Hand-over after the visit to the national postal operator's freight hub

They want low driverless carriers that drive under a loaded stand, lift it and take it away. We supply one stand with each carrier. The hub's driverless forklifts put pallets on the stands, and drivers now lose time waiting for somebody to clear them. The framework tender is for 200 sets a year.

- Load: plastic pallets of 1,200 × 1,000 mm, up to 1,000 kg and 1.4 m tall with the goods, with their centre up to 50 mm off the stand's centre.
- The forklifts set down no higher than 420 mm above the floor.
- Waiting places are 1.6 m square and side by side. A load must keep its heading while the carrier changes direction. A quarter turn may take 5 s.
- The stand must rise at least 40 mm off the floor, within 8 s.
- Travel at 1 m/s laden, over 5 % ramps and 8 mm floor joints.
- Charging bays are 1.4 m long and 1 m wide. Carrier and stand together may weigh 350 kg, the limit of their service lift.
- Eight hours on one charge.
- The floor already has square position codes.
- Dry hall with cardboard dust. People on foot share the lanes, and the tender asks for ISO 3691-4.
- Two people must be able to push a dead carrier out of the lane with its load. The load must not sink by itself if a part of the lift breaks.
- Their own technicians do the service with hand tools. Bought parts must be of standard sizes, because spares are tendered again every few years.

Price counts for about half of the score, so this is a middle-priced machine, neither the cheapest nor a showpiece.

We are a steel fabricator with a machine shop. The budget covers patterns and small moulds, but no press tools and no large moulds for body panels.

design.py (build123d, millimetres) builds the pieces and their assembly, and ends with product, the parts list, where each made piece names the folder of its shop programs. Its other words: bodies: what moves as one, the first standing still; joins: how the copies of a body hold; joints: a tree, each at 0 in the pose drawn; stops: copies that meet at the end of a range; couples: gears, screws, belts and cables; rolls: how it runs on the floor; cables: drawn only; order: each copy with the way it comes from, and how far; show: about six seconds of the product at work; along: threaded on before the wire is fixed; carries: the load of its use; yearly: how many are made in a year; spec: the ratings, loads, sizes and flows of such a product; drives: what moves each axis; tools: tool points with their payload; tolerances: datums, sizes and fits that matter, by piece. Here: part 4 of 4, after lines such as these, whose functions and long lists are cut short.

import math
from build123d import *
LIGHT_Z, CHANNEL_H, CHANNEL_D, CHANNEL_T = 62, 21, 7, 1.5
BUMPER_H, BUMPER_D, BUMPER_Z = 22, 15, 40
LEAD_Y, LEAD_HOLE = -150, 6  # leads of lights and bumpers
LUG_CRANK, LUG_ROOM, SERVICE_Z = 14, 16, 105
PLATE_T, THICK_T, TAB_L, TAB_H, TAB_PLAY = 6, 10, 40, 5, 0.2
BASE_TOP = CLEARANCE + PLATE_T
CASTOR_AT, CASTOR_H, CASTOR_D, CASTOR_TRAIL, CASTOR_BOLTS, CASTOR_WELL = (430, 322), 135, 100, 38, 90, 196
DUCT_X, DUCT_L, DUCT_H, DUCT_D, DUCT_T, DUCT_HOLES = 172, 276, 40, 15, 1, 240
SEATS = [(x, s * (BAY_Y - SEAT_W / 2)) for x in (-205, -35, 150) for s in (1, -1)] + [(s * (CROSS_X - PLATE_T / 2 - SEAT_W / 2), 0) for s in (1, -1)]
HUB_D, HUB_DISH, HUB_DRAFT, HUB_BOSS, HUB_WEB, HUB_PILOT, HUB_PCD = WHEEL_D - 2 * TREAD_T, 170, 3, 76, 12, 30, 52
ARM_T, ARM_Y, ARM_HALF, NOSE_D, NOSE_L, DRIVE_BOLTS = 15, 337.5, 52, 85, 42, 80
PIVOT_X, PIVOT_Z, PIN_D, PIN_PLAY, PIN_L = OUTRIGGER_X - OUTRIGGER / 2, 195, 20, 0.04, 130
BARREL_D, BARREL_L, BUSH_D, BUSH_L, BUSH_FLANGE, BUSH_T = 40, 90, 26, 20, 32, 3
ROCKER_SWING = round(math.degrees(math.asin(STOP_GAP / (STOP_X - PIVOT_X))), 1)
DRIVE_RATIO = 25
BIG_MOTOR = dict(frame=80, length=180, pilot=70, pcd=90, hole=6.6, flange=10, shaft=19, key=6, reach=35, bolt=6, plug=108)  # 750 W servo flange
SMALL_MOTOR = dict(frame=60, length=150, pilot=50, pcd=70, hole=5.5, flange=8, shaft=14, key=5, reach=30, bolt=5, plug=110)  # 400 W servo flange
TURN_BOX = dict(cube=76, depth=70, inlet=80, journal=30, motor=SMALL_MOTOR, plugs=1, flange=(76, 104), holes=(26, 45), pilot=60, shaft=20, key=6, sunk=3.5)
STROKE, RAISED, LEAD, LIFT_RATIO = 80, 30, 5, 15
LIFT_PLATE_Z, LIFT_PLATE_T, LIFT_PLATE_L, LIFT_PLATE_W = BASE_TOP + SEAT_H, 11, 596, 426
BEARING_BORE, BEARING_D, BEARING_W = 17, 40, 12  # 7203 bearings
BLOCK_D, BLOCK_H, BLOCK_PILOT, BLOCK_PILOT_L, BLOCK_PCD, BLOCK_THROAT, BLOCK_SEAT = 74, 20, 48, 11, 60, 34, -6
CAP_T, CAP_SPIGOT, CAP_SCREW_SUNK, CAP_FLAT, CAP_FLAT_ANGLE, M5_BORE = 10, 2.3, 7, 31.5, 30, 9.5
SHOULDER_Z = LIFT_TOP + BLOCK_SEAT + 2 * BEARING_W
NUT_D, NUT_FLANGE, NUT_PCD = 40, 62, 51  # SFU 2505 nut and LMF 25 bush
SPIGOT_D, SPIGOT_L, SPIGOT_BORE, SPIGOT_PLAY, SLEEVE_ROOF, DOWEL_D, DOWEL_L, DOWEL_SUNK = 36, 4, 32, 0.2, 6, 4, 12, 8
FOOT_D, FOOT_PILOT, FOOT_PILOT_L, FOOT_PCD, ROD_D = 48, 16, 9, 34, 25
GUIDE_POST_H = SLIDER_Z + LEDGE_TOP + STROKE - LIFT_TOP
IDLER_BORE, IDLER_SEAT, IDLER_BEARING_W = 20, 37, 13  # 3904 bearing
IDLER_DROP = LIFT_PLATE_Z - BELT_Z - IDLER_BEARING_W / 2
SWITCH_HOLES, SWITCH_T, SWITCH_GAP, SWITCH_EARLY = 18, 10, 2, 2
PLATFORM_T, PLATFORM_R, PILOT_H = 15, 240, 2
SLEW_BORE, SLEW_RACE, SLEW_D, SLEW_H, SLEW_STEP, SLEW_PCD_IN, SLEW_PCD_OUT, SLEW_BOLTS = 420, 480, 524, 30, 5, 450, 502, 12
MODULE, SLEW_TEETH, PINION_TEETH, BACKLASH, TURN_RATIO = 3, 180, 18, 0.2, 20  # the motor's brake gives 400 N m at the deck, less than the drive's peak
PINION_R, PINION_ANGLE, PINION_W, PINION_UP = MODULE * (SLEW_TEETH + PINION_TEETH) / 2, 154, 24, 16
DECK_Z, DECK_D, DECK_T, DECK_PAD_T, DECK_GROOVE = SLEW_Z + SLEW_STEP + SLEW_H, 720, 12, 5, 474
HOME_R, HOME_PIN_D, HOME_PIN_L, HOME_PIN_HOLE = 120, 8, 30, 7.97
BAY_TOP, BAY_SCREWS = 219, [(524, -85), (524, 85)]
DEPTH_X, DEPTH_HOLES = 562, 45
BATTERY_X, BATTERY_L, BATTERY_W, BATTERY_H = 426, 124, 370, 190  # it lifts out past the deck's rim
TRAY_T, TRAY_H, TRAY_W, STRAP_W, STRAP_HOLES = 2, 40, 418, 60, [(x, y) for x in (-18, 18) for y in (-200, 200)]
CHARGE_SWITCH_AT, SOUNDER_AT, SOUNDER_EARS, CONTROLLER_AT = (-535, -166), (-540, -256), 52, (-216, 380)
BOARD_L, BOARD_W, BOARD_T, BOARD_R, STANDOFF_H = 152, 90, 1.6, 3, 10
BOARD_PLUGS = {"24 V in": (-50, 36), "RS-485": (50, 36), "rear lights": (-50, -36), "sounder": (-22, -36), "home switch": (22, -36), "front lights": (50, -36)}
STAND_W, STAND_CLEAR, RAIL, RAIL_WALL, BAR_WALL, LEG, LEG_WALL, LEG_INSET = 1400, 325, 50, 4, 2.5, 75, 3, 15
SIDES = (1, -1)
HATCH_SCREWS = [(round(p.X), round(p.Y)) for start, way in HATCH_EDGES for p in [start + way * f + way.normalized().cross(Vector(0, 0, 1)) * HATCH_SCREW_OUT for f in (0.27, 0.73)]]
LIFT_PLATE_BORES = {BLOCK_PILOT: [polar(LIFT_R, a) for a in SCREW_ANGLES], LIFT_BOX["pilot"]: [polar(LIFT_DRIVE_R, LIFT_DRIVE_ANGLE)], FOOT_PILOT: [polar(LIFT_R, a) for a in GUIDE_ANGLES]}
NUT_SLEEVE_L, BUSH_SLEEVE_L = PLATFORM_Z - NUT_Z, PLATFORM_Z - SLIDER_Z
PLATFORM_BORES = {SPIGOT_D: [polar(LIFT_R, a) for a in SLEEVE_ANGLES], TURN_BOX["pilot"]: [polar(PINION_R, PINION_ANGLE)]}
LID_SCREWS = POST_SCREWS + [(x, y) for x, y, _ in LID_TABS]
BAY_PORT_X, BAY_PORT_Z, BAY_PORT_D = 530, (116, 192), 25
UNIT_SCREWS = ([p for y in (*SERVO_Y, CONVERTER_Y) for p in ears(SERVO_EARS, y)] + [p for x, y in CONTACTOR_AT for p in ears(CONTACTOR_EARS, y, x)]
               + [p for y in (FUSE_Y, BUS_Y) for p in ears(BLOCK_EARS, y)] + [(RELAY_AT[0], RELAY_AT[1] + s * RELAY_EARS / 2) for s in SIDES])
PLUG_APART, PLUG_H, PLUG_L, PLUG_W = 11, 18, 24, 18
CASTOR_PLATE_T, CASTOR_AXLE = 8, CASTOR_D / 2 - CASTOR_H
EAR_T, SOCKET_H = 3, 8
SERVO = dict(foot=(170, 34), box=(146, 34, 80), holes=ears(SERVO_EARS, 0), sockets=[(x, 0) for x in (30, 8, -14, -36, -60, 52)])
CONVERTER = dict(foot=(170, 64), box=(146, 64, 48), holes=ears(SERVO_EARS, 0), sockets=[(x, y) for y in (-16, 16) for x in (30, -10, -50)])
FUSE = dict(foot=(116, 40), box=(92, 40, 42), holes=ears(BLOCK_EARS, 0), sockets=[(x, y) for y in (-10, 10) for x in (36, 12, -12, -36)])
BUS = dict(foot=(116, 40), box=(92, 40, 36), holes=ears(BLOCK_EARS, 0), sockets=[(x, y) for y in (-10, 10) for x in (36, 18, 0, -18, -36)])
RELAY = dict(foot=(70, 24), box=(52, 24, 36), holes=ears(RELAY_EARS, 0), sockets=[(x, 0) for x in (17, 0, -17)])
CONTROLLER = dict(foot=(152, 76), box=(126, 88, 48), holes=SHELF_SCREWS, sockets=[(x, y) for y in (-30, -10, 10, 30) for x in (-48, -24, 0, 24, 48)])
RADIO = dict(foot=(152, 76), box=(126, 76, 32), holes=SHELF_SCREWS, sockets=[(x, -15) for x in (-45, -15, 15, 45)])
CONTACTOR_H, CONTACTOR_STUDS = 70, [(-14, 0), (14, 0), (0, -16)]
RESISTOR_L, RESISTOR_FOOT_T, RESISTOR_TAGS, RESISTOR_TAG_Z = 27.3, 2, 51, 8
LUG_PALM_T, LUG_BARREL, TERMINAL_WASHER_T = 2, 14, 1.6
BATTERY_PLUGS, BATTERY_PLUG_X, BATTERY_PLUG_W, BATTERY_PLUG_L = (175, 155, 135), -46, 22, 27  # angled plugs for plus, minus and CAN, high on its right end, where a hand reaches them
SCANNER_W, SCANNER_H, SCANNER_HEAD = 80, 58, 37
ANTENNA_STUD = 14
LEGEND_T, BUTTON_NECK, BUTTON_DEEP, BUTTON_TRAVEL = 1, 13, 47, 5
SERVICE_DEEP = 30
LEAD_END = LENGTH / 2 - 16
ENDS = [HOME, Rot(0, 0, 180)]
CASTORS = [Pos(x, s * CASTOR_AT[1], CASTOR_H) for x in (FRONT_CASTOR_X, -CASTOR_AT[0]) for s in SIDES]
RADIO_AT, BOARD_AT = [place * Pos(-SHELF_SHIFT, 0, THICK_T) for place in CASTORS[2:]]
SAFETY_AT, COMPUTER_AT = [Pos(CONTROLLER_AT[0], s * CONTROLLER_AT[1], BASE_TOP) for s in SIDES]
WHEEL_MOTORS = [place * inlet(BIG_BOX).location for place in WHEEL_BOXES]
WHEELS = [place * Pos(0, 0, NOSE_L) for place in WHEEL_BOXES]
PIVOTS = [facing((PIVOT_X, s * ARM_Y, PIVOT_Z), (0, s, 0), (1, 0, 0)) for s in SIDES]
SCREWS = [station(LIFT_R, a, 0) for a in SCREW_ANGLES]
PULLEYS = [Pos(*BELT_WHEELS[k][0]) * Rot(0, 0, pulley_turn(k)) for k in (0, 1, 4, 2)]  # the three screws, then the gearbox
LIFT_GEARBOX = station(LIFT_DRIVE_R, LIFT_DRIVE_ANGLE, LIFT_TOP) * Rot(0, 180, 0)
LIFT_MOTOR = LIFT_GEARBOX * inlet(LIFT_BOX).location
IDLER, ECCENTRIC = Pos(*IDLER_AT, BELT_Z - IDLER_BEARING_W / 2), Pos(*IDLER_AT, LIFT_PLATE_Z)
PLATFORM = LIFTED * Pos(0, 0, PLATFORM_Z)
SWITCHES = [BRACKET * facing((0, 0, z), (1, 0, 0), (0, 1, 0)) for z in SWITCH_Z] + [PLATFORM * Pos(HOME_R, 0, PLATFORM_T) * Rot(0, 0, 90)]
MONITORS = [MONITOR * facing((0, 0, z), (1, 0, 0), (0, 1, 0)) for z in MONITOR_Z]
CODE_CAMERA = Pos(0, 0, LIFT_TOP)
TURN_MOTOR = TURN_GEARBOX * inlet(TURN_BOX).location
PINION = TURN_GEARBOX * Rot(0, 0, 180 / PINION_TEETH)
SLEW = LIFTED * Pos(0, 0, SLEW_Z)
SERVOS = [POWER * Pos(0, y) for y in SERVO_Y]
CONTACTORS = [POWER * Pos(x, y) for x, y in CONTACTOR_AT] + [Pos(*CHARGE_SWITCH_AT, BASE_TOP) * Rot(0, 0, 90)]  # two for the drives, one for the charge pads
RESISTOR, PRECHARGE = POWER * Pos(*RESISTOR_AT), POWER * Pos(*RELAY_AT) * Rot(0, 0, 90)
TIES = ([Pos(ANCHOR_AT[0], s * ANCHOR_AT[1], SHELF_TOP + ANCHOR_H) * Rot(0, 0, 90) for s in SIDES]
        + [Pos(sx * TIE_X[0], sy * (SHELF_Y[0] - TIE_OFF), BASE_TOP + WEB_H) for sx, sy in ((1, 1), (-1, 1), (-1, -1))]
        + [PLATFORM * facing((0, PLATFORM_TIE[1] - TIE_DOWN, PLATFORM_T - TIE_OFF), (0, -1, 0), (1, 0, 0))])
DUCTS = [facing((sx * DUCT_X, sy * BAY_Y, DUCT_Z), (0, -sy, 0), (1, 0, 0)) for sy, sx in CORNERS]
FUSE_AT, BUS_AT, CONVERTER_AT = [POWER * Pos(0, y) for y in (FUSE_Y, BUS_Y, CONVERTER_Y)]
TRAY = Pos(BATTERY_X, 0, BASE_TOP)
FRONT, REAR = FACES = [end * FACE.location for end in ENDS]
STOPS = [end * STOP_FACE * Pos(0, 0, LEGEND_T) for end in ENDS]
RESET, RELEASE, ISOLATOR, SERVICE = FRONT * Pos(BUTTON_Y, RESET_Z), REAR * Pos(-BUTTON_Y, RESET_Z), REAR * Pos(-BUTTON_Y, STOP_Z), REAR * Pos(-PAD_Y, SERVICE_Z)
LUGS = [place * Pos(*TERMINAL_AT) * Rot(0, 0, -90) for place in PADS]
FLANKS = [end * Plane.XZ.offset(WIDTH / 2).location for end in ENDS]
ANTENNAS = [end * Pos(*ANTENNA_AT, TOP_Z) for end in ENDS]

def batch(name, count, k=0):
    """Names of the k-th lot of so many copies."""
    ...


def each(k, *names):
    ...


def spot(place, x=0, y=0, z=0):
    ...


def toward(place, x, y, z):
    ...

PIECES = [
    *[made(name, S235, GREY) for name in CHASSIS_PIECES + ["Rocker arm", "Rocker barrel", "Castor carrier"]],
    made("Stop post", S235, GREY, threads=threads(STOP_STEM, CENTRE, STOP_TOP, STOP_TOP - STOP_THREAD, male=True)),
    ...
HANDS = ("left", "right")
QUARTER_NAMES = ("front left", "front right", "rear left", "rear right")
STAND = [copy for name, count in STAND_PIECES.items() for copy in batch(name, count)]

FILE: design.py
BODIES = {
    "chassis": ["Base plate-1"],
    **{f"{hand} rocker": each(k, "Rocker arm", "Rocker barrel", "Castor carrier", "Castor top", "Wheel gearbox", "Wheel motor", "Wheel motor tie") + batch("Pivot bush", 2, k)
       + batch("Castor screw", 4, k) + batch("Wheel gearbox screw", 4, k) + batch("Wheel motor screw", 4, k) for k, hand in enumerate(HANDS)},
    **{f"{hand} wheel": each(k, "Wheel gearbox output", "Wheel hub", "Wheel tread") + batch("Wheel screw", 6, k) for k, hand in enumerate(HANDS)},
    **{f"{hand} rotor": each(k, "Wheel motor rotor", "Wheel gearbox input") for k, hand in enumerate(HANDS)},
    **{f"{name} swivel": each(k, "Castor fork") for k, name in enumerate(QUARTER_NAMES)},
    **{f"{name} castor": each(k, "Castor wheels") for k, name in enumerate(QUARTER_NAMES)},
    "platform": ["Platform-1", "Turntable gearbox-1", "Turntable motor-1", "Slewing ring inner-1", "Proximity switch-3", *batch("Ball nut", 3), *batch("Ball bush", 3),
                 *batch("Nut sleeve", 3), *batch("Bush sleeve", 3), *batch("Nut screw", 12), *batch("Flange screw", 12), *batch("Platform screw", 24), *batch("Gearbox screw", 4, 1), *batch("Motor screw", 4, 1),
                 *batch("Ring screw", SLEW_BOLTS), *batch("Switch screw", 2, 2), *batch("Sleeve dowel", 6), "Cable tie-6", "Turntable motor tie-1"],
    **{f"lift screw {k + 1}": each(k, "Ball screw", "Lock nut", "Pulley", "Key") + each(k + 4, "Pulley") + each(k + 1, "End washer", "End screw") + batch("Screw bearing inner", 2, k) for k in range(3)},
    "lift pulley": ["Lift gearbox output-1", *each(3, "Pulley", "Key"), "Pulley-8", *each(4, "End washer", "End screw")],
    "lift rotor": ["Lift motor rotor-1", "Lift gearbox input-1"],
    "idler": ["Idler roller-1", "Idler bearing outer-1"],
    "deck": ["Slewing ring gear-1", "Deck-1", "Deck skirt-1", "Deck pad-1", "Home pin-1", *batch("Deck screw", SLEW_BOLTS), *STAND, "Pallet-1", "Cartons-1"],
    "pinion": ["Turntable gearbox output-1", "Pinion-1", "Pinion key-1", *each(0, "End washer", "End screw")],
    "turntable rotor": ["Turntable motor rotor-1", "Turntable gearbox input-1"],
    "front stop": ["Emergency stop button-1"], "rear stop": ["Emergency stop button-2"], "reset": ["Reset button-1"], "brake release": ["Brake release button-1"],
    "isolator": ["Isolator knob-1"],
}


def joined(how, piece, *others):
    return [[piece, other, how] for other in others]


# Steel is MAG-welded and aluminium TIG-welded; glue is foam tape under channels and bumpers, sealant at panes and diffusers, and contact cement on rubber
JOINS = [
    *joined("weld", "Base plate-1", *batch("Web", 2), *batch("Bulkhead", 2), *batch("Outrigger", 2), *batch("Wing", 2), *batch("Castor gusset", 2), *batch("Pivot lug", 4),
            *batch("Lift seat", 8), *batch("Stop post", 2), *batch("Cover post", 8), *batch("Seam post", 4)),
    *[join for k in range(2) for join in joined("weld", f"Web-{k + 1}", *batch("Bulkhead", 2), *each(k, "Outrigger", "Wing", "Castor plate"))],
    *[join for k in range(2) for join in joined("weld", f"Castor plate-{k + 1}", *each(k, "Wing", "Castor gusset", "Cable anchor"))],
    *[join for k in range(2) for join in joined("weld", f"Outrigger-{k + 1}", *batch("Pivot lug", 2, k), f"Stop post-{k + 1}")],
    *[[tie, holder, "tie"] for tie, holder in zip(batch("Cable tie", len(TIES)), batch("Cable anchor", 2) + ["Web-1", "Web-1", "Web-2", "Platform-1"])],
    *[[*each(k, f"{name} motor tie", f"{name} motor"), "tie"] for name, k in (("Wheel", 0), ("Wheel", 1), ("Turntable", 0))],
    *[join for k in range(2) for join in joined("weld", f"Rocker arm-{k + 1}", *each(k, "Rocker barrel", "Castor carrier"))],
    *[join for k in range(2) for join in joined("press", f"Rocker barrel-{k + 1}", *batch("Pivot bush", 2, k))],
    *[[*each(k, "Wheel tread", "Wheel hub"), "overmould"] for k in range(2)],
    *[[f"Stop ring-{k + 1}", seat, "glue"] for k, seat in enumerate(batch("Stop post", 2) + batch("Jack washer", 2))],
    *[[f"Stop ring-{k + 3}", f"Stop post-{k + 1}", "press"] for k in range(2)],
    *[[dowel, sleeve, "press"] for dowel, sleeve in zip(batch("Sleeve dowel", 6), batch("Nut sleeve", 3) + batch("Bush sleeve", 3))],
    *[[*each(k, "Well collar", "Top cover"), "weld"] for k in range(2)],
    *[[*each(k, "Duct cover", "Cable duct"), "snap"] for k in range(len(DUCTS))],
    ["Idler bearing outer-1", "Idler roller-1", "press"], ["Home pin-1", "Deck-1", "press"], ["Deck skirt-1", "Deck-1", "weld"], ["Deck pad-1", "Deck-1", "glue"],
    ["Camera window-1", "Belt hatch-1", "glue"], *joined("glue", "Battery strap-1", *batch("Battery pad", 2)),
    *[[f"Lift seat-{n + 1}", f"{'Web' if n < 6 else 'Bulkhead'}-{n % 2 + 1}", "weld"] for n in range(len(SEATS))],
    *[join for k, skirt in enumerate(("Front skirt-1", "Rear skirt-1")) for join in joined("weld", skirt, *batch("Lid tab", 4, k)) + joined("glue", skirt, *each(k, "Light channel", "Bumper edge"))],
    *[join for k, middle in enumerate(("Headlight diffuser-1", "Tail light diffuser-1")) for join in joined("glue", f"LED tape-{k + 1}", f"Light channel-{k + 1}", middle, *batch("Corner diffuser", 2, k))],
    *[[*each(k, f"{name} contacts", f"{name} body"), "snap"] for name, k in (("Emergency stop", 0), ("Emergency stop", 1), ("Reset", 0), ("Brake release", 0), ("Isolator", 0))],
    *[join for rail in batch("Long rail", 2) for join in joined("weld", rail, *batch("Cross rail", 4))],
    *[[f"Short bar-{n + 1}", f"Cross rail-{n // 2 + step}", "weld"] for n in range(6) for step in (1, 2)],
    *[join for k in range(4) for join in joined("weld", f"Leg plate-{k + 1}", f"Long rail-{k // 2 + 1}", f"Cross rail-{(4, 1, 1, 4)[k]}", *each(k, "Stand leg", "Corner lip"))],
    *[[*each(k, "Stand leg", "Leg foot"), "weld"] for k in range(4)],
    *[[f"Leg gusset-{2 * k + 1}", f"Stand leg-{k + 1}", "weld"] for k in range(4)],
    *[[f"Leg gusset-{2 * k + 2}", f"Stand leg-{(k + 1) % 4 + 1}", "weld"] for k in range(4)],
    *[[rail, "Deck pad-1", "rests"] for rail in ("Cross rail-2", "Cross rail-3")], *joined("rests", "Pallet-1", "Cross rail-2", "Cross rail-3"), ["Cartons-1", "Pallet-1", "rests"],
]


def hinge(name, on, place, moves=None, axis=None, **more):
    """A hinge about the z axis of this place."""
    return {"name": name, "type": "hinge", "on": on, "moves": moves or name, "at": spot(place), "axis": axis or toward(place, 0, 0, 1), **more}


UP, DOWN, ACROSS = [0, 0, 1], [0, 0, -1], [0, 1, 0]
JOINTS = [
    # Level floor holds each rocker at 0; it swings only on ramps, sills and dips
    *[hinge(f"{hand} rocker", "chassis", place, axis=ACROSS, range=[-ROCKER_SWING, ROCKER_SWING]) for hand, place in zip(HANDS, PIVOTS)],
    *[hinge(f"{hand} wheel", f"{hand} rocker", place, axis=ACROSS) for hand, place in zip(HANDS, WHEELS)],
    *[hinge(f"{hand} rotor", f"{hand} rocker", place) for hand, place in zip(HANDS, WHEEL_MOTORS)],
    *[hinge(f"{name} swivel", on, place) for name, on, place in zip(QUARTER_NAMES, ("left rocker", "right rocker", "chassis", "chassis"), CASTORS)],
    *[hinge(f"{name} castor", f"{name} swivel", place * Pos(-CASTOR_TRAIL, 0, CASTOR_AXLE), axis=ACROSS) for name, place in zip(QUARTER_NAMES, CASTORS)],
    {"name": "lift", "type": "slide", "on": "chassis", "moves": "platform", "at": spot(PLATFORM), "axis": UP, "range": [-RAISED, STROKE - RAISED]},
    *[hinge(f"lift screw {k + 1}", "chassis", place * Pos(0, 0, SHOULDER_Z)) for k, place in enumerate(SCREWS)],
    hinge("lift pulley", "chassis", LIFT_GEARBOX, axis=UP), hinge("lift rotor", "chassis", LIFT_MOTOR), hinge("idler", "chassis", IDLER),
    hinge("turntable", "platform", SLEW, "deck"), hinge("pinion", "platform", PINION), hinge("turntable rotor", "platform", TURN_MOTOR),
    *[{**hinge(name, "chassis", STOPS[k], range=[-BUTTON_TRAVEL, 0], holds_by=each(k, "Emergency stop body", "Emergency stop button")), "type": "slide"} for k, name in enumerate(("front stop", "rear stop"))],
    *[{**hinge(name, "chassis", place, range=[-BUTTON_TRAVEL, 0], holds_by="hand"), "type": "slide"} for name, place in (("reset", RESET), ("brake release", RELEASE))],  # their own springs return them
    hinge("isolator", "chassis", ISOLATOR, range=[0, 90], holds_by=["Isolator body-1", "Isolator knob-1"]),
]
END_STOPS = [
    *[{"joint": f"{hand} rocker", "at": way * ROCKER_SWING, "between": [f"Castor carrier-{k + 1}", f"Stop ring-{k + 2 - way}"]} for k, hand in enumerate(HANDS) for way in SIDES],
    {"joint": "lift", "at": -RAISED, "between": ["Ball bush-1", "Guide post-1"]}, {"joint": "lift", "at": STROKE - RAISED, "between": ["Bush sleeve-1", "Stop washer-1"]},
]
COUPLES = [
    *[{"follows": f"{hand} rotor", "drive": f"{hand} wheel", "ratio": SIDES[k] * DRIVE_RATIO, "between": each(k, "Wheel gearbox input", "Wheel gearbox output"), "unit": True} for k, hand in enumerate(HANDS)],
    {"follows": "lift screw 1", "drive": "lift", "ratio": -360 / LEAD, "between": ["Ball screw-1", "Ball nut-1"], "unit": True},
    *[couple for n in range(2) for belt, motor in [each(n, "Lift belt") + [f"Pulley-{4 * n + 4}"]] for couple in (  # both belts run over all four shafts and the idler
        {"follows": "lift pulley", "drive": "lift screw 1", "between": [motor, f"Pulley-{4 * n + 1}"], "belt": belt},
        *[{"follows": f"lift screw {k}", "drive": "lift pulley", "between": [f"Pulley-{4 * n + k}", motor], "belt": belt} for k in (2, 3)])],
    {"follows": "idler", "drive": "lift pulley", "between": ["Idler roller-1", "Pulley-4"], "belt": "Lift belt-1", "crossed": True},
    {"follows": "lift rotor", "drive": "lift pulley", "ratio": LIFT_RATIO, "between": ["Lift gearbox input-1", "Lift gearbox output-1"], "unit": True},
    {"follows": "pinion", "drive": "turntable", "ratio": -SLEW_TEETH / PINION_TEETH, "between": ["Pinion-1", "Slewing ring gear-1"]},
    {"follows": "turntable rotor", "drive": "pinion", "ratio": TURN_RATIO, "between": ["Turntable gearbox input-1", "Turntable gearbox output-1"], "unit": True},
]
# The peaks are the current limits that the servo drives are set to; the wheels' speed ramp is set to 1.3 m/s2
DRIVES = [
    *[{"joint": f"{hand} wheel", "by": each(k, "Wheel motor", "Wheel motor rotor"), "rated": 54, "peak": 150, "speed": 690, "brake": True} for k, hand in enumerate(HANDS)],
    {"joint": "lift", "by": ["Lift motor-1", "Lift motor rotor-1"], "rated": 16000, "peak": 20000, "speed": 16, "brake": True},
    {"joint": "turntable", "by": ["Turntable motor-1", "Turntable motor rotor-1"], "rated": 150, "peak": 450, "speed": 30, "brake": True},
]


# Order of assembly

def put(copies, way=UP, travel=300):
    return {"put": [copies] if isinstance(copies, str) else copies, "from": way, "travel": travel}


def group(name, first, *steps):
    return {"group": name, "steps": [{"put": [first] if isinstance(first, str) else first}, *steps]}


def axial(place, way=1):
    return toward(place, 0, 0, way)


def gearmotor(name, k, place, screws):
    """Steps that key and screw a motor to its gearbox."""
    return [put(each(k, f"{name} motor", f"{name} motor rotor"), axial(place, -1), 50), put(screws, axial(place, -1), 200)]


def castor_steps(k):
    return [put(each(k, "Castor top", "Castor fork", "Castor wheels"), DOWN, 150), put(batch("Castor screw", 4, k), DOWN, 150)]


def drive_steps(k):
    hand, out, inward = HANDS[k], axial(PIVOTS[k]), axial(PIVOTS[k], -1)
    return [
        group(f"{hand} wheel", f"Wheel hub-{k + 1}", put(f"Wheel tread-{k + 1}", out, 70)),
        group(f"{hand} gearmotor", each(k, "Wheel gearbox", "Wheel gearbox output", "Wheel gearbox input"), *gearmotor("Wheel", k, WHEEL_MOTORS[k], batch("Wheel motor screw", 4, k))),
        group(f"{hand} drive", f"Rocker arm-{k + 1}", put(f"Rocker barrel-{k + 1}", out, 80), put(f"Castor carrier-{k + 1}", DOWN, 100),
              put(f"Pivot bush-{2 * k + 1}", out, 30), put(f"Pivot bush-{2 * k + 2}", inward, 30), put(f"@{hand} gearmotor", inward, 120),
              put(batch("Wheel gearbox screw", 4, k), out, 70), put(f"@{hand} wheel", out, 70), put(batch("Wheel screw", 6, k), out, 60), *castor_steps(k)),
        group(f"{hand} upper stop", f"Jack washer-{k + 1}", put(f"Stop ring-{k + 3}", DOWN, 20)),
        put(f"Stop ring-{k + 1}"), put(f"@{hand} drive"), put(f"Pivot pin-{k + 1}", out, 200),
        {"put": [f"Keeper-{k + 1}"], "path": [[10, 0, 0], [0, 0, 200]]}, put(batch("Keeper screw", 2, k), out, 80),
        put(f"@{hand} upper stop", UP, 60), put(f"Jack nut-{k + 1}", UP, 60)]


def screw_steps(k):
    return [group(f"screw unit {k + 1}", each(k, "Ball screw", "Ball nut"), put(f"Nut sleeve-{k + 1}", UP, 150), put(batch("Nut screw", 4, k), DOWN, 150), put(f"Bearing cap-{k + 1}", DOWN, 100),
                  *[put(each(n, "Screw bearing outer", "Screw bearing inner"), DOWN, 100) for n in (2 * k, 2 * k + 1)], put(f"Lock nut-{k + 1}", DOWN, 60), put(f"Bearing block-{k + 1}", DOWN, 100),
                  put(batch("Cap screw", 4, k), DOWN, 80), put(f"Sleeve dowel-{k + 1}", UP, 20)),
            group(f"slider {k + 1}", f"Ball bush-{k + 1}", put(f"Bush sleeve-{k + 1}", UP, 100), put(batch("Flange screw", 4, k), DOWN, 40), put(f"Sleeve dowel-{k + 4}", UP, 20))]


def button_steps(k, name, head, out, inward):
    """A button goes in from outside; its nut and contacts follow from inside."""
    return [put(each(k, f"{name} body", f"{name} {head}"), out, 60), put(f"{name} nut-{k + 1}", inward, 60), put(f"{name} contacts-{k + 1}", inward, 60)]


def pad_group(k):
    out, inward = axial(REAR), axial(REAR, -1)
    return group(f"{('plus', 'minus')[k]} pad", f"Charge pad-{k + 1}", put(f"Charge terminal-{k + 1}", out, 40), *[put(f"Charge {name}-{k + 1}", inward, 30) for name in ("lug", "terminal washer", "lug nut")])


def hood_steps(k):
    end, out, inward = ("front", "rear")[k], axial(FACES[k]), axial(FACES[k], -1)
    own = ([put("End panel-1", inward, 60), put(batch("End panel screw", 2), out, 30), put(batch("End panel nut", 2), inward, 30), *button_steps(0, "Reset", "button", out, inward)],
           [put(batch("Charge plate", 2), out, 60), put(batch("Charge plate screw", 8), inward, 30), put("@plus pad", out, 40), put("@minus pad", out, 40), put(batch("Charge pad screw", 4), out, 30),
            *button_steps(0, "Brake release", "button", out, inward), *button_steps(0, "Isolator", "knob", out, inward), put("Service socket-1", out, 60), put("Service socket nut-1", inward, 60)])[k]
    return [
        group(f"{end} light", f"Light channel-{k + 1}", put(f"LED tape-{k + 1}", out, 460), put(batch("Corner diffuser", 2, k), out, 460), put(("Headlight diffuser-1", "Tail light diffuser-1")[k], out, 30)),
        group(f"{end} hood", f"{end.title()} skirt-1", put(batch("Lid tab", 4, k), UP, 30), put(f"@{end} light", out, 460), put(f"Bumper edge-{k + 1}", out, 460), *own,
              put(f"Emergency stop disc-{k + 1}", axial(STOPS[k]), 60), *button_steps(k, "Emergency stop", "button", axial(STOPS[k]), axial(STOPS[k], -1))),
        put(f"@{end} hood", out, 600),
        group(f"{end} lid", f"Top cover-{k + 1}", put(f"Well collar-{k + 1}", UP, 20), put(f"Antenna-{k + 1}", UP, 40), put(f"Antenna nut-{k + 1}", DOWN, 40)),
        {"put": [f"@{end} lid"], "path": [[0, 0, ANTENNA_STUD + 2], toward(FACES[k], 0, 0, 600)]}]


def bay_steps(k):
    end, out, inward = ("front", "rear")[k], axial(FACES[k]), axial(FACES[k], -1)
    camera = [put("Depth camera-1", out, 60), put(batch("Depth camera screw", 2), UP, 30)]
    return [group(f"{end} bay", f"Sensor bay-{k + 1}", *[put(batch("Grommet", 2, 2 * k + n), toward(ENDS[k], 0, -way, 0), 30) for n, way in enumerate(SIDES)],
                  put(each(k, "Safety scanner", "Safety scanner window"), out, 120), put(batch("Scanner screw", 4, k), inward, 30), *(camera if k == 0 else [])),
            put(f"@{end} bay"), put(batch("Bay screw", 2, k))]


ORDER = [
    {"put": ["Base plate-1"]},
    *[put(batch(name, count)) for name, count in (("Web", 2), ("Bulkhead", 2), ("Outrigger", 2), ("Wing", 2), ("Lift seat", 8), ("Pivot lug", 4), ("Stop post", 2), ("Cover post", 8),
                                                  ("Castor gusset", 2), ("Castor plate", 2), ("Cable anchor", 2), ("Seam post", 4))],
    *castor_steps(2), *castor_steps(3),
    *drive_steps(0), *drive_steps(1), *screw_steps(0), *screw_steps(1), *screw_steps(2),
    group("lift gearmotor", each(0, "Lift gearbox", "Lift gearbox output", "Lift gearbox input"), *gearmotor("Lift", 0, LIFT_MOTOR, batch("Motor screw", 4))),
    group("idler", "Idler roller-1", put(each(0, "Idler bearing outer", "Idler bearing inner"), DOWN, 40), put("Idler axle-1", UP, 60), put("Idler circlip-1", DOWN, 30)),
    group("limit switches", "Switch bracket-1", put(batch("Proximity switch", 2), [1, 0, 0], 30), put(batch("Switch screw", 4), [1, 0, 0], 30)),

    group("belt monitors", "Monitor bracket-1", put(batch("Belt monitor", 2), axial(MONITORS[0]), 30), put(batch("Switch screw", 2, 3) + batch("Switch screw", 2, 4), axial(MONITORS[0]), 30)),
    group("lift", "Lift plate-1", put("Code camera-1"), put(batch("Code camera screw", 2)),
          put("@lift gearmotor"), put(batch("Gearbox screw", 4)), put(batch("Guide post", 3)), put(batch("Post screw", 9), DOWN, 80),
          *[put(f"@{name} {k}") for name in ("screw unit", "slider") for k in (1, 2, 3)], put(batch("Block screw", 12), DOWN, 100), put(batch("Stop washer", 3)), put(batch("Stop washer screw", 3)),
          put("@limit switches"), put(batch("Bracket screw", 2)), put("@belt monitors", DOWN, 60), put(batch("Bracket screw", 2, 1), DOWN, 60),
          *[put(f"Key-{k + 1}", toward(place, 1, 0, 0), 20) for k, place in enumerate(PULLEYS)],
          *[put(copies, DOWN, 60) for copies in (batch("Pulley", 4, 1), batch("Pulley", 4), batch("End washer", 5)[1:], batch("End screw", 5)[1:])]),
    put("@lift"), put(batch("Lift plate screw", 8)),
    put(batch("Cable duct", len(DUCTS))), *[put(batch("Duct screw", 4, k), [0, -s, 0], 30) for k, s in enumerate(SIDES)],
    group("power panel", "Power panel-1", put(batch("Servo drive", 4) + batch("Contactor", 2) + each(0, "Main fuse", "Distribution block", "Converter", "Precharge resistor", "Precharge relay")),
          put(batch("Unit screw", len(UNIT_SCREWS)) + batch("Resistor screw", 2))),
    put("@power panel"), put(batch("Power panel screw", 4)),
    group("turntable gearmotor", each(0, "Turntable gearbox", "Turntable gearbox output", "Turntable gearbox input"), *gearmotor("Turntable", 0, TURN_MOTOR, batch("Motor screw", 4, 1)),
          put("Pinion key-1", toward(PINION, 1, 0, 0), 20)),
    group("platform", "Platform-1", put("Proximity switch-3", UP, 40), put(batch("Switch screw", 2, 2), UP, 40),
          put("@turntable gearmotor", DOWN, 160), put(batch("Gearbox screw", 4, 1), DOWN, 160), put("Pinion-1", UP, 50), put("End washer-1", UP, 30), put(each(0, "End screw"), UP, 30)),
    # The platform is screwed down on the lower stops while each ball screw still turns freely; that levels the nuts, and the belts then tie them together
    put("@platform"), put(batch("Platform screw", 24), UP, 60), {"put": batch("Lift belt", 2), "in_place": "wound"}, put("@idler", DOWN, 80), put(each(0, "Idler screw"), DOWN, 80),
    group("hatch", "Belt hatch-1", put("Camera window-1", UP, 30)), put("@hatch", DOWN, 30), put(batch("Hatch screw", len(HATCH_SCREWS)), DOWN, 30),
    put(each(0, "Slewing ring inner", "Slewing ring gear"), UP, 60), put(batch("Ring screw", SLEW_BOLTS), UP, 60),
    put(each(0, "Safety controller", "Computer", "Radio", "Sounder") + ["Contactor-3"]),
    put(batch("Controller screw", 12) + batch("Sounder screw", 2) + batch("Contactor screw", 2)),
    put(batch("Standoff", 6)), put("Interface board-1"), put(batch("Board screw", 6)), *bay_steps(0), *bay_steps(1),
    put("Battery tray-1"), put("Battery-1"), group("strap", "Battery strap-1", put(batch("Battery pad", 2), DOWN, 220)), put("@strap"), put(batch("Strap screw", 4)),
    {"put": batch("Cable tie", len(TIES)) + batch("Wheel motor tie", 2) + ["Turntable motor tie-1"], "in_place": "tied"},
    *[{"put": [f"Duct cover-{k + 1}"], "path": [toward(place, 0, 0, 3), [0, 0, DUCT_H + 5], toward(place, 0, 0, -100), [0, 0, 200]]} for k, place in enumerate(DUCTS)],
    put(batch("Standoff", 2, 3)), group("guard", "Cable guard-1", put("Grommet-9", [1, 0, 0], 20)), put("@guard"), put(batch("Guard screw", 2)),
    group("deck", "Deck-1", put("Deck skirt-1", DOWN, 60), put("Home pin-1", UP, 40), put("Deck pad-1", UP, 30)),
    put("@deck"), put(batch("Deck screw", SLEW_BOLTS), UP, 60),
    pad_group(0), pad_group(1), *hood_steps(0), *hood_steps(1), put(batch("Top screw", 2 * len(LID_SCREWS)), UP, 120),
    *[step for k, place in enumerate(FLANKS) for step in (put(f"Side panel-{k + 1}", axial(place), 40), put(batch("Side screw", 8, k), axial(place), 40))],
    group("stand", "Long rail-1", put(batch("Cross rail", 4)), put("Long rail-2"), put(batch("Short bar", 6)), put(batch("Leg plate", 4), DOWN), put(batch("Corner lip", 4)),
          put(batch("Stand leg", 4), DOWN), put(batch("Leg gusset", 8), DOWN, 400), put(batch("Leg foot", 4), DOWN, 40)),
    put("@stand", UP, 400), put("Pallet-1"), put("Cartons-1"),
]

# Cables

def socket(place, size, k):
    return spot(place, *size["sockets"][k], size["box"][2] + SOCKET_H)


def battery(k):
    return spot(TRAY, BATTERY_PLUG_X + BATTERY_PLUG_W / 2, 6 - BATTERY_W / 2 - BATTERY_PLUG_L, TRAY_T + BATTERY_PLUGS[k])


def stud(k, n):
    return spot(CONTACTORS[k], *CONTACTOR_STUDS[n], CONTACTOR_H)


def resistor_tag(side):
    return spot(RESISTOR, 0, side * (RESISTOR_TAGS / 2 - 2), RESISTOR_TAG_Z)


def lug(k):
    return spot(LUGS[k], LUG_CRANK, 0, -LUG_BARREL)


def motor_plug(place, size, side, end):
    return spot(place, (size["frame"] + PLUG_H) / 2, side * PLUG_APART, end * PLUG_L / 2 - size["plug"])


def board_plug(name):
    return spot(BOARD_AT, *BOARD_PLUGS[name], STANDOFF_H + BOARD_T)


def run(body, d, start, moves, end=None):
    """Straight runs joined by bends of 3.2 diameters. The move "x325" goes to that coordinate, a bare "x" to the end's."""
    corners = [Vector(*start)]
    for move in moves.split():
        point = list(corners[-1])
        for part in move.split(","):
            axis = "xyz".index(part[0])
            point[axis] = float(part[1:]) if part[1:] else end[axis]
        corners.append(Vector(*point))
    ways = [(b - a).normalized() for a, b in zip(corners, corners[1:])]
    stations = [(corners[0], ways[0])]
    for corner, before, after in zip(corners[1:], ways, ways[1:]):
        back = 3.2 * d * math.tan(math.radians(before.get_angle(after)) / 2)
        stations += [(corner - before * back, before), (corner + after * back, after)]
    return [[body, [round(v, 2) for v in point], [round(v, 4) for v in way]] for point, way in stations + [(corners[-1], ways[-1])]]


def cable(d, finish, start, moves, end, lead=None):
    """A lead on a moving body (its name, plug and moves) ends in a free loop, which is tied to the chassis at start."""
    return {"d": d, "finish": finish, "through": (run(lead[0], d, *lead[1:]) if lead else []) + run("chassis", d, start, moves, end)}


PLUS, MINUS, MOTOR, SUPPLY, SIGNAL, SAFE = "#b3201b rubber", "black rubber", "#e8731a rubber", "#55585c rubber", "#2f7d46 rubber", "#d9b511 rubber"
WHEEL_CABLE, AXIS_CABLE = 13.4, 11.6

# 48 V, 80 A, 16 mm2: battery > main fuse > isolator > the fuse holder's switched bar > contactors 1 and 2 in series > distribution block; minus returns through the block.
# Each drive's feed has a fuse of its own in the block: wheels 30 A and 2 x 4 mm2, lift and turntable 20 A and 2 x 2.5 mm2.
# Precharge: switched bar > 2 A fuse > relay > resistor > block. The relay opens with the contactors, so a stop leaves the drives no supply.
# 48 V, 40 A charge, 10 mm2: plus pad > contactor 3 > 50 A charge fuse > battery, and back through the block to the minus pad. The plus pad is dead unless the robot is docked.
# The service socket has its own 40 A fuse to the battery: a hand charger wakes a flat pack, and feeds the controls, the brakes and a slow lowering.
# 24 V, 10 A: switched bar > control fuse > converter > safety controller, computer, radio and interface board.
# Servo drives 1 to 4: right wheel, left wheel, lift, turntable. Each has a flexing encoder cable and a six-core servo cable: three phases and earth, and a screened pair for the 24 V brake
# (wheels 4 G 2.5 + 2 x 1.5, the others 4 G 1.5 + 2 x 1.5 mm2). The lift's two limit switches, normally closed, go straight to its drive's limit inputs.
# One chain from drive to drive carries CAN, safe torque off, and 24 V for their logic and brakes.
# Safety controller: inputs from both stop buttons, the reset and brake release buttons, both bumpers, both scanners, both belt monitors, both wheels' safety encoders
# (passed through by their drives), and the mirror contacts in each coil's cable; outputs to the three contactors, the precharge relay, the scanners' field selection and the drives' chain.
# While the brake release is held, the wheel brakes are open and the drives stay off, after an emergency stop too.
# Computer: depth camera (5 V, USB), code camera (24 V), radio, safety controller, battery and drives (CAN), interface board (RS-485).
# Interface board: both LED tapes (24 V, 0.6 A each), the sounder and the turntable's home switch; each kind of lead has a plug that fits no other.
# The skirts' leads are plugged in from above, before the top covers go on.
# Every lead that passes the lift from end to end lies in a covered duct on a web's inner face, under the deck skirt's lowest edge and away from the rockers.
# The guard keeps the rear bay's leads out of the well. The looms are tied to the webs' holes too; only the ties at both ends of the free loops are drawn
CABLES = [
    # 48 V
    cable(9, PLUS, battery(0), "x432 z119 x-338 x-402,z134 y-37 y-19,z121 x,y z", socket(FUSE_AT, FUSE, 0)),
    cable(9, MINUS, battery(1), "x421 z131 x-359 y-127,z171 x,y z", socket(BUS_AT, BUS, 5)),
    cable(9, PLUS, socket(FUSE_AT, FUSE, 3), "z140 x-476,y84 y188 x,z200 y z", spot(ISOLATOR, 14, 27, -30)),
    cable(9, PLUS, spot(ISOLATOR, -14, 27, -30), "z212 y168 x,y z", socket(FUSE_AT, FUSE, 7)),
    cable(9, PLUS, socket(FUSE_AT, FUSE, 4), "z140 x,y z", stud(0, 0)),
    cable(9, PLUS, stud(0, 1), "z140 x z", stud(1, 0)),
    cable(9, PLUS, stud(1, 1), "z140 x,y z", socket(BUS_AT, BUS, 0)),
    cable(9, SUPPLY, socket(BUS_AT, BUS, 1), "z160 y x z", socket(SERVOS[3], SERVO, 4)),
    cable(9, SUPPLY, socket(BUS_AT, BUS, 2), "z168 x y z", socket(SERVOS[2], SERVO, 4)),
    cable(11, SUPPLY, socket(BUS_AT, BUS, 3), "z172 x,y z", socket(SERVOS[1], SERVO, 4)),
    cable(11, SUPPLY, socket(BUS_AT, BUS, 4), "z172 y192 x-512 y120 x-388 y x z", socket(SERVOS[0], SERVO, 4)),
    cable(2, PLUS, socket(FUSE_AT, FUSE, 6), "z100 x,y z", socket(PRECHARGE, RELAY, 0)),
    cable(2, PLUS, socket(PRECHARGE, RELAY, 1), "z108 y36 x y z", resistor_tag(-1)),
    cable(2, PLUS, resistor_tag(1), "z92 x,y z", socket(BUS_AT, BUS, 6)),
    cable(7, PLUS, lug(0), "x y,z112 z", stud(2, 1)),
    cable(7, PLUS, stud(2, 0), "z128 x-484 y24 x,y z", socket(FUSE_AT, FUSE, 1)),
    cable(7, MINUS, lug(1), "x-440 x,y z", socket(BUS_AT, BUS, 9)),
    cable(7, PLUS, spot(SERVICE, 5, 0, -SERVICE_DEEP), "x-488 y,z152 x z", socket(FUSE_AT, FUSE, 2)),
    cable(7, MINUS, spot(SERVICE, -5, 0, -SERVICE_DEEP), "x z152 y z", socket(BUS_AT, BUS, 8)),
    cable(4, PLUS, socket(FUSE_AT, FUSE, 5), "z112 x,y84 y z", socket(CONVERTER_AT, CONVERTER, 2)),
    cable(4, MINUS, socket(BUS_AT, BUS, 7), "z112 x,y z", socket(CONVERTER_AT, CONVERTER, 1)),
    # 24 V
    cable(6, SUPPLY, socket(CONVERTER_AT, CONVERTER, 3), "z152 x-332,z168 y x z", socket(SAFETY_AT, CONTROLLER, 0)),
    cable(6, SUPPLY, socket(CONVERTER_AT, CONVERTER, 0), "z123 x-334 x-321,y-195 x-344,z156 x-338,y,z153 x-315,z156 x z", socket(COMPUTER_AT, CONTROLLER, 15)),
    cable(5, SUPPLY, socket(CONVERTER_AT, CONVERTER, 4), "z204 x,y z", socket(RADIO_AT, RADIO, 2)),
    cable(5, SUPPLY, socket(CONVERTER_AT, CONVERTER, 5), "z116 x-412,y144 z228 y x z", board_plug("24 V in")),
    # Motors with their brakes, and encoders
    cable(WHEEL_CABLE, MOTOR, (-372, -242, 192), "y z", socket(SERVOS[0], SERVO, 0), ("right rocker", motor_plug(WHEEL_MOTORS[1], BIG_MOTOR, -1, -1), "x-246 x-257,y-322,z139")),
    cable(6, SIGNAL, (-392, -242, 192), "y-238 x,y z", socket(SERVOS[0], SERVO, 1), ("right rocker", motor_plug(WHEEL_MOTORS[1], BIG_MOTOR, 1, -1), "x-256 x-286,y-332,z170")),
    cable(WHEEL_CABLE, MOTOR, (-372, 242, 192), "y z", socket(SERVOS[1], SERVO, 0), ("left rocker", motor_plug(WHEEL_MOTORS[0], BIG_MOTOR, 1, -1), "x-246 x-257,y322,z139")),
    cable(6, SIGNAL, (-392, 242, 192), "y101 x-399,y89,z172 x,y,z165 z", socket(SERVOS[1], SERVO, 1), ("left rocker", motor_plug(WHEEL_MOTORS[0], BIG_MOTOR, -1, -1), "x-256 x-286,y332,z170")),
    cable(AXIS_CABLE, MOTOR, motor_plug(LIFT_MOTOR, SMALL_MOTOR, -1, 1), "x-104,y-72.7 x-222 y-22,z134.5 x-418 y-51,z192 x,y z", socket(SERVOS[2], SERVO, 0)),
    cable(6, SIGNAL, motor_plug(LIFT_MOTOR, SMALL_MOTOR, 1, 1), "x-108,y-49.6 x-239 y-22,z143.6 x-384 x,y,z149 z", socket(SERVOS[2], SERVO, 1)),
    cable(AXIS_CABLE, MOTOR, (36, 156, 158), "x-8,y208,z144 x-342 y146 x,y124,z179 y z", socket(SERVOS[3], SERVO, 0), ("platform", motor_plug(TURN_MOTOR, SMALL_MOTOR, 1, -1), "x-48,y36 x0,y36,z220")),
    cable(6, SIGNAL, (36, 166, 146), "x30,y189,z144 x12,y199 x-6,y204.5,z133 x-326 y154 x,z148 y z", socket(SERVOS[3], SERVO, 1), ("platform", motor_plug(TURN_MOTOR, SMALL_MOTOR, -1, -1), "x-33,y4 x0,y20,z208")),
    # Safety circuits
    cable(5, SAFE, socket(SAFETY_AT, CONTROLLER, 1), "z181 x-423 y29 z133 x,y z", stud(0, 2)),
    cable(5, SAFE, socket(SAFETY_AT, CONTROLLER, 2), "z206 x-417 y z128 x z", stud(1, 2)),
    cable(5, SAFE, socket(SAFETY_AT, CONTROLLER, 5), "z160 x-448 z228 y x z", stud(2, 2)),
    cable(4, SAFE, socket(PRECHARGE, RELAY, 2), "z104 x-340,y68 y199 z168 y x z", socket(SAFETY_AT, CONTROLLER, 6)),
    cable(5, SAFE, socket(SAFETY_AT, CONTROLLER, 7), "z220 x-400 y-20 x,z156 y z", socket(SERVOS[3], SERVO, 3)),
    cable(5, SAFE, socket(SERVOS[0], SERVO, 5), "z228 x-388 y428 x y z", socket(SAFETY_AT, CONTROLLER, 11)),
    cable(5, SAFE, socket(SERVOS[1], SERVO, 5), "z200 x-370,z215 y281 x-212,y361 x,y z", socket(SAFETY_AT, CONTROLLER, 12)),
    cable(4, SAFE, spot(STOPS[0], 0, 0, -BUTTON_DEEP), "x520,y289 x527,y206,z133 x480 x450,y209.5 x-333 z159 y342 x-190 x,y z", socket(SAFETY_AT, CONTROLLER, 4)),
    cable(4, SAFE, spot(STOPS[1], 0, 0, -BUTTON_DEEP), "x-513,y-288 x-477,z180 y358 x y z", socket(SAFETY_AT, CONTROLLER, 10)),
    cable(4, SAFE, spot(RESET, 0, 0, -BUTTON_DEEP), "x519 y240 x503,y228 y205,z119 x-355 z155 y403 x-215 x,y z", socket(SAFETY_AT, CONTROLLER, 18)),
    cable(4, SAFE, spot(RELEASE, 0, 0, -BUTTON_DEEP), "x-520 z156 x-496,y x z", socket(SAFETY_AT, CONTROLLER, 15)),
    cable(4, SAFE, (LEAD_END, LEAD_Y, BUMPER_Z), "x550 y-133,z37 y207 x499 y212,z117 x-360 z160 y238 x-350,y247,z165 y403 x-184 x,y z", socket(SAFETY_AT, CONTROLLER, 19)),
    cable(4, SAFE, (-LEAD_END, -LEAD_Y, BUMPER_Z), "x-528 y236 z164 x-496,y x z", socket(SAFETY_AT, CONTROLLER, 16)),
    cable(6, SAFE, (BAY_PORT_X, SCANNER_W / 2, BAY_PORT_Z[0]), "y138 x496,y142,z124 y210 x-343 z163 y360 x-196 x,y z", socket(SAFETY_AT, CONTROLLER, 9)),
    cable(6, SAFE, (-BAY_PORT_X, SCANNER_W / 2, BAY_PORT_Z[0]), "y196 x-348 z172 y x z", socket(SAFETY_AT, CONTROLLER, 17)),
    cable(3, SAFE, spot(MONITORS[0], 14, 0, SWITCH_T / 2), "x95,y104 z93 x30 y196 y203,z127 x-348 z154 y378 x-182 x,y z", socket(SAFETY_AT, CONTROLLER, 14)),
    cable(3, SAFE, spot(MONITORS[1], 14, 0, SWITCH_T / 2), "x99,y101 z95 x27 y191 y203,z123 x-351.5 z154 y381.5 x-205 x,y z", socket(SAFETY_AT, CONTROLLER, 13)),
    # Data
    cable(5, SIGNAL, socket(COMPUTER_AT, CONTROLLER, 18), "z130 x-215,y-357,z214 x-381 y357 x,y378,z195 y,z110 z", socket(SAFETY_AT, CONTROLLER, 3)),
    cable(5, SIGNAL, socket(COMPUTER_AT, CONTROLLER, 16), "z220 x y z", socket(RADIO_AT, RADIO, 3)),
    cable(4, SIGNAL, socket(COMPUTER_AT, CONTROLLER, 10), "z163 x-375,z170 x,y z", board_plug("RS-485")),
    cable(4, SIGNAL, battery(2), "x406 y-211.5,z140 x-326 x-333,z162 y-373 x-296 z104 x,y z", socket(COMPUTER_AT, CONTROLLER, 9)),
    cable(5, SIGNAL, socket(COMPUTER_AT, CONTROLLER, 11), "z107 x-296,y-344 z169 x-405,z163 x,y z", socket(SERVOS[0], SERVO, 2)),
    cable(5, SIGNAL, socket(SERVOS[0], SERVO, 3), "z148 y z", socket(SERVOS[1], SERVO, 3)),
    cable(5, SIGNAL, socket(SERVOS[1], SERVO, 2), "z148 y z", socket(SERVOS[2], SERVO, 2)),
    cable(5, SIGNAL, socket(SERVOS[2], SERVO, 3), "z148 x,y z", socket(SERVOS[3], SERVO, 2)),
    cable(4, SIGNAL, (DEPTH_X - 12.5, -30, BAY_TOP - 14), "x530 y-60 y-90,z192 y-194 x395 y-209,z149 x-314 x-328,z160 y-360 x-290 y x z", socket(COMPUTER_AT, CONTROLLER, 4)),
    cable(5, SIGNAL, spot(CODE_CAMERA, 22, 0, 18), "x39 x32,y-182 y-204,z141 x-323 x-338,z160 y-379 x-293 z109 x,y z", socket(COMPUTER_AT, CONTROLLER, 14)),
    cable(3, MINUS, spot(ANTENNAS[0], z=-ANTENNA_STUD), "z213 y200 z115 x411,y208 x z181 y,z197 z", socket(RADIO_AT, RADIO, 0)),
    cable(3, MINUS, spot(ANTENNAS[1], z=-ANTENNA_STUD), "z216 x,y-248 y z", socket(RADIO_AT, RADIO, 1)),
    # Lights, sounder and switches
    cable(4, SUPPLY, (LEAD_END, LEAD_Y, LIGHT_Z), "x496 y-194 z145 x405 x399,y-212 x-322 x-331,y-207,z162 x-361 x,y,z171 z", board_plug("front lights")),
    cable(4, SUPPLY, (-LEAD_END, -LEAD_Y, LIGHT_Z), "x-548 z220 x-440 y x z", board_plug("rear lights")),
    cable(3, SUPPLY, (SOUNDER_AT[0] + 11, SOUNDER_AT[1], BASE_TOP + 28), "z176 x,y z", board_plug("sounder")),
    cable(3, SIGNAL, spot(SWITCHES[0], -14, 0, SWITCH_T / 2), "y-24 z103 x33 y-182 y-203,z125 x-327 x,y,z140 z", socket(SERVOS[2] * Pos(0, -4), SERVO, 5)),
    cable(3, SIGNAL, spot(SWITCHES[1], -14, 0, SWITCH_T / 2), "y-28 z100 x35 y-212 x28,z115 x-361 y-153,z138 x,y z", socket(SERVOS[2] * Pos(0, 4), SERVO, 5)),
    cable(3, SIGNAL, (-20, -204, 147), "x-327 z173 x y z", board_plug("home switch"), ("platform", spot(SWITCHES[2], -14, 0, SWITCH_T / 2), "y-82 z255 x-30 x9,y-94,z225")),
]


def seat(d, z, size, x=0, y=0, **more):
    return {"at": [x + d / 2, y, z], "size": size, **more}


# Seats of bearings, bushes, pins and pilots are held closer than the rest
TOLERANCES = {name: {"general": "ISO 2768-mK", "features": seats} for name, seats in {
    "Bearing block": [seat(BEARING_D, BEARING_W / 2, "H7"), seat(BLOCK_PILOT - 0.04, -BLOCK_PILOT_L / 2, "h7")], "Bearing cap": [seat(BEARING_D - 0.1, CAP_SPIGOT / 2, "h9")],
    "Guide post": [seat(ROD_D, GUIDE_POST_H / 2, "h6"), seat(FOOT_PILOT - 0.04, -FOOT_PILOT_L / 2, "h6")], "Pinion": [seat(-TURN_BOX["shaft"], PINION_W / 2, "H7")],
    "Lift plate": [seat(d, LIFT_PLATE_T / 2, "H7", *at, position=0.05) for d, spots in LIFT_PLATE_BORES.items() for at in spots],
    "Platform": [seat(SLEW_BORE - 0.1, PLATFORM_T - PILOT_H / 2, "h7"), *[seat(d, PILOT_H, "H7", *at, position=0.05) for d, spots in PLATFORM_BORES.items() for at in spots]],
    **{name: [seat(NUT_D, length / 4, "H8"), seat(SPIGOT_D - SPIGOT_PLAY, length + SPIGOT_L / 2, "h8")] for name, length in (("Nut sleeve", NUT_SLEEVE_L), ("Bush sleeve", BUSH_SLEEVE_L))},
    "Idler roller": [seat(IDLER_SEAT - 0.02, IDLER_BEARING_W / 2, "JS6")], "Idler axle": [seat(IDLER_BORE, -IDLER_DROP - IDLER_BEARING_W / 2, "h6")],
    "Rocker arm": [seat(NOSE_D, ARM_T / 2, "H7")], "Rocker barrel": [seat(BUSH_D, 0, "H7")], "Pivot lug": [seat(PIN_D, THICK_T / 2, "H7")], "Pivot pin": [seat(PIN_D - PIN_PLAY, -PIN_L / 2, "h6")],
    "Deck": [seat(HOME_PIN_HOLE, DECK_T / 2, "H7", HOME_R), seat(SLEW_D + 0.1, PILOT_H / 2, "H8")], "Wheel hub": [seat(HUB_PILOT, HUB_WEB / 2, "H7")]}.items()}

PAYLOAD = 1000
product = {
    "name": "Pallet lifting warehouse AMR",
    "yearly": 200,
    "pieces": {name: entry for piece in PIECES for name, entry in piece.items()},
    "bodies": BODIES,
    "joins": JOINS,
    "joints": JOINTS,
    "stops": END_STOPS,
    "couples": COUPLES,
    "drives": DRIVES,
    "rolls": {"along": [1, 0, 0], "wheels": [[f"{hand} wheel", f"Wheel tread-{k + 1}"] for k, hand in enumerate(HANDS)] + [[f"{name} castor", f"Castor wheels-{k + 1}"] for k, name in enumerate(QUARTER_NAMES)]},
    "tools": [{"on": "Deck pad-1", "at": [0, 0, STAND_CLEAR], "payload_kg": PAYLOAD}],
    "carries": [{"on": ["Deck pad-1"], "newtons": 10 * PAYLOAD}],
    "tolerances": TOLERANCES,
    "cables": CABLES,
    "order": ORDER,
    "show": [{"light": True, "seconds": 0.5}, {"move": {"lift": STROKE - RAISED}, "seconds": 1}, {"move": {"roll": 1200}, "seconds": 1.5}, {"move": {"turntable": 180}, "seconds": 2},
             {"move": {"lift": 0}, "seconds": 1}],
    "spec": {"grams": 317000, "volts": 48, "watts": 200, "run_hours": 8},  # parts and cables weigh about 337 kg; grams is still to be set to that
}
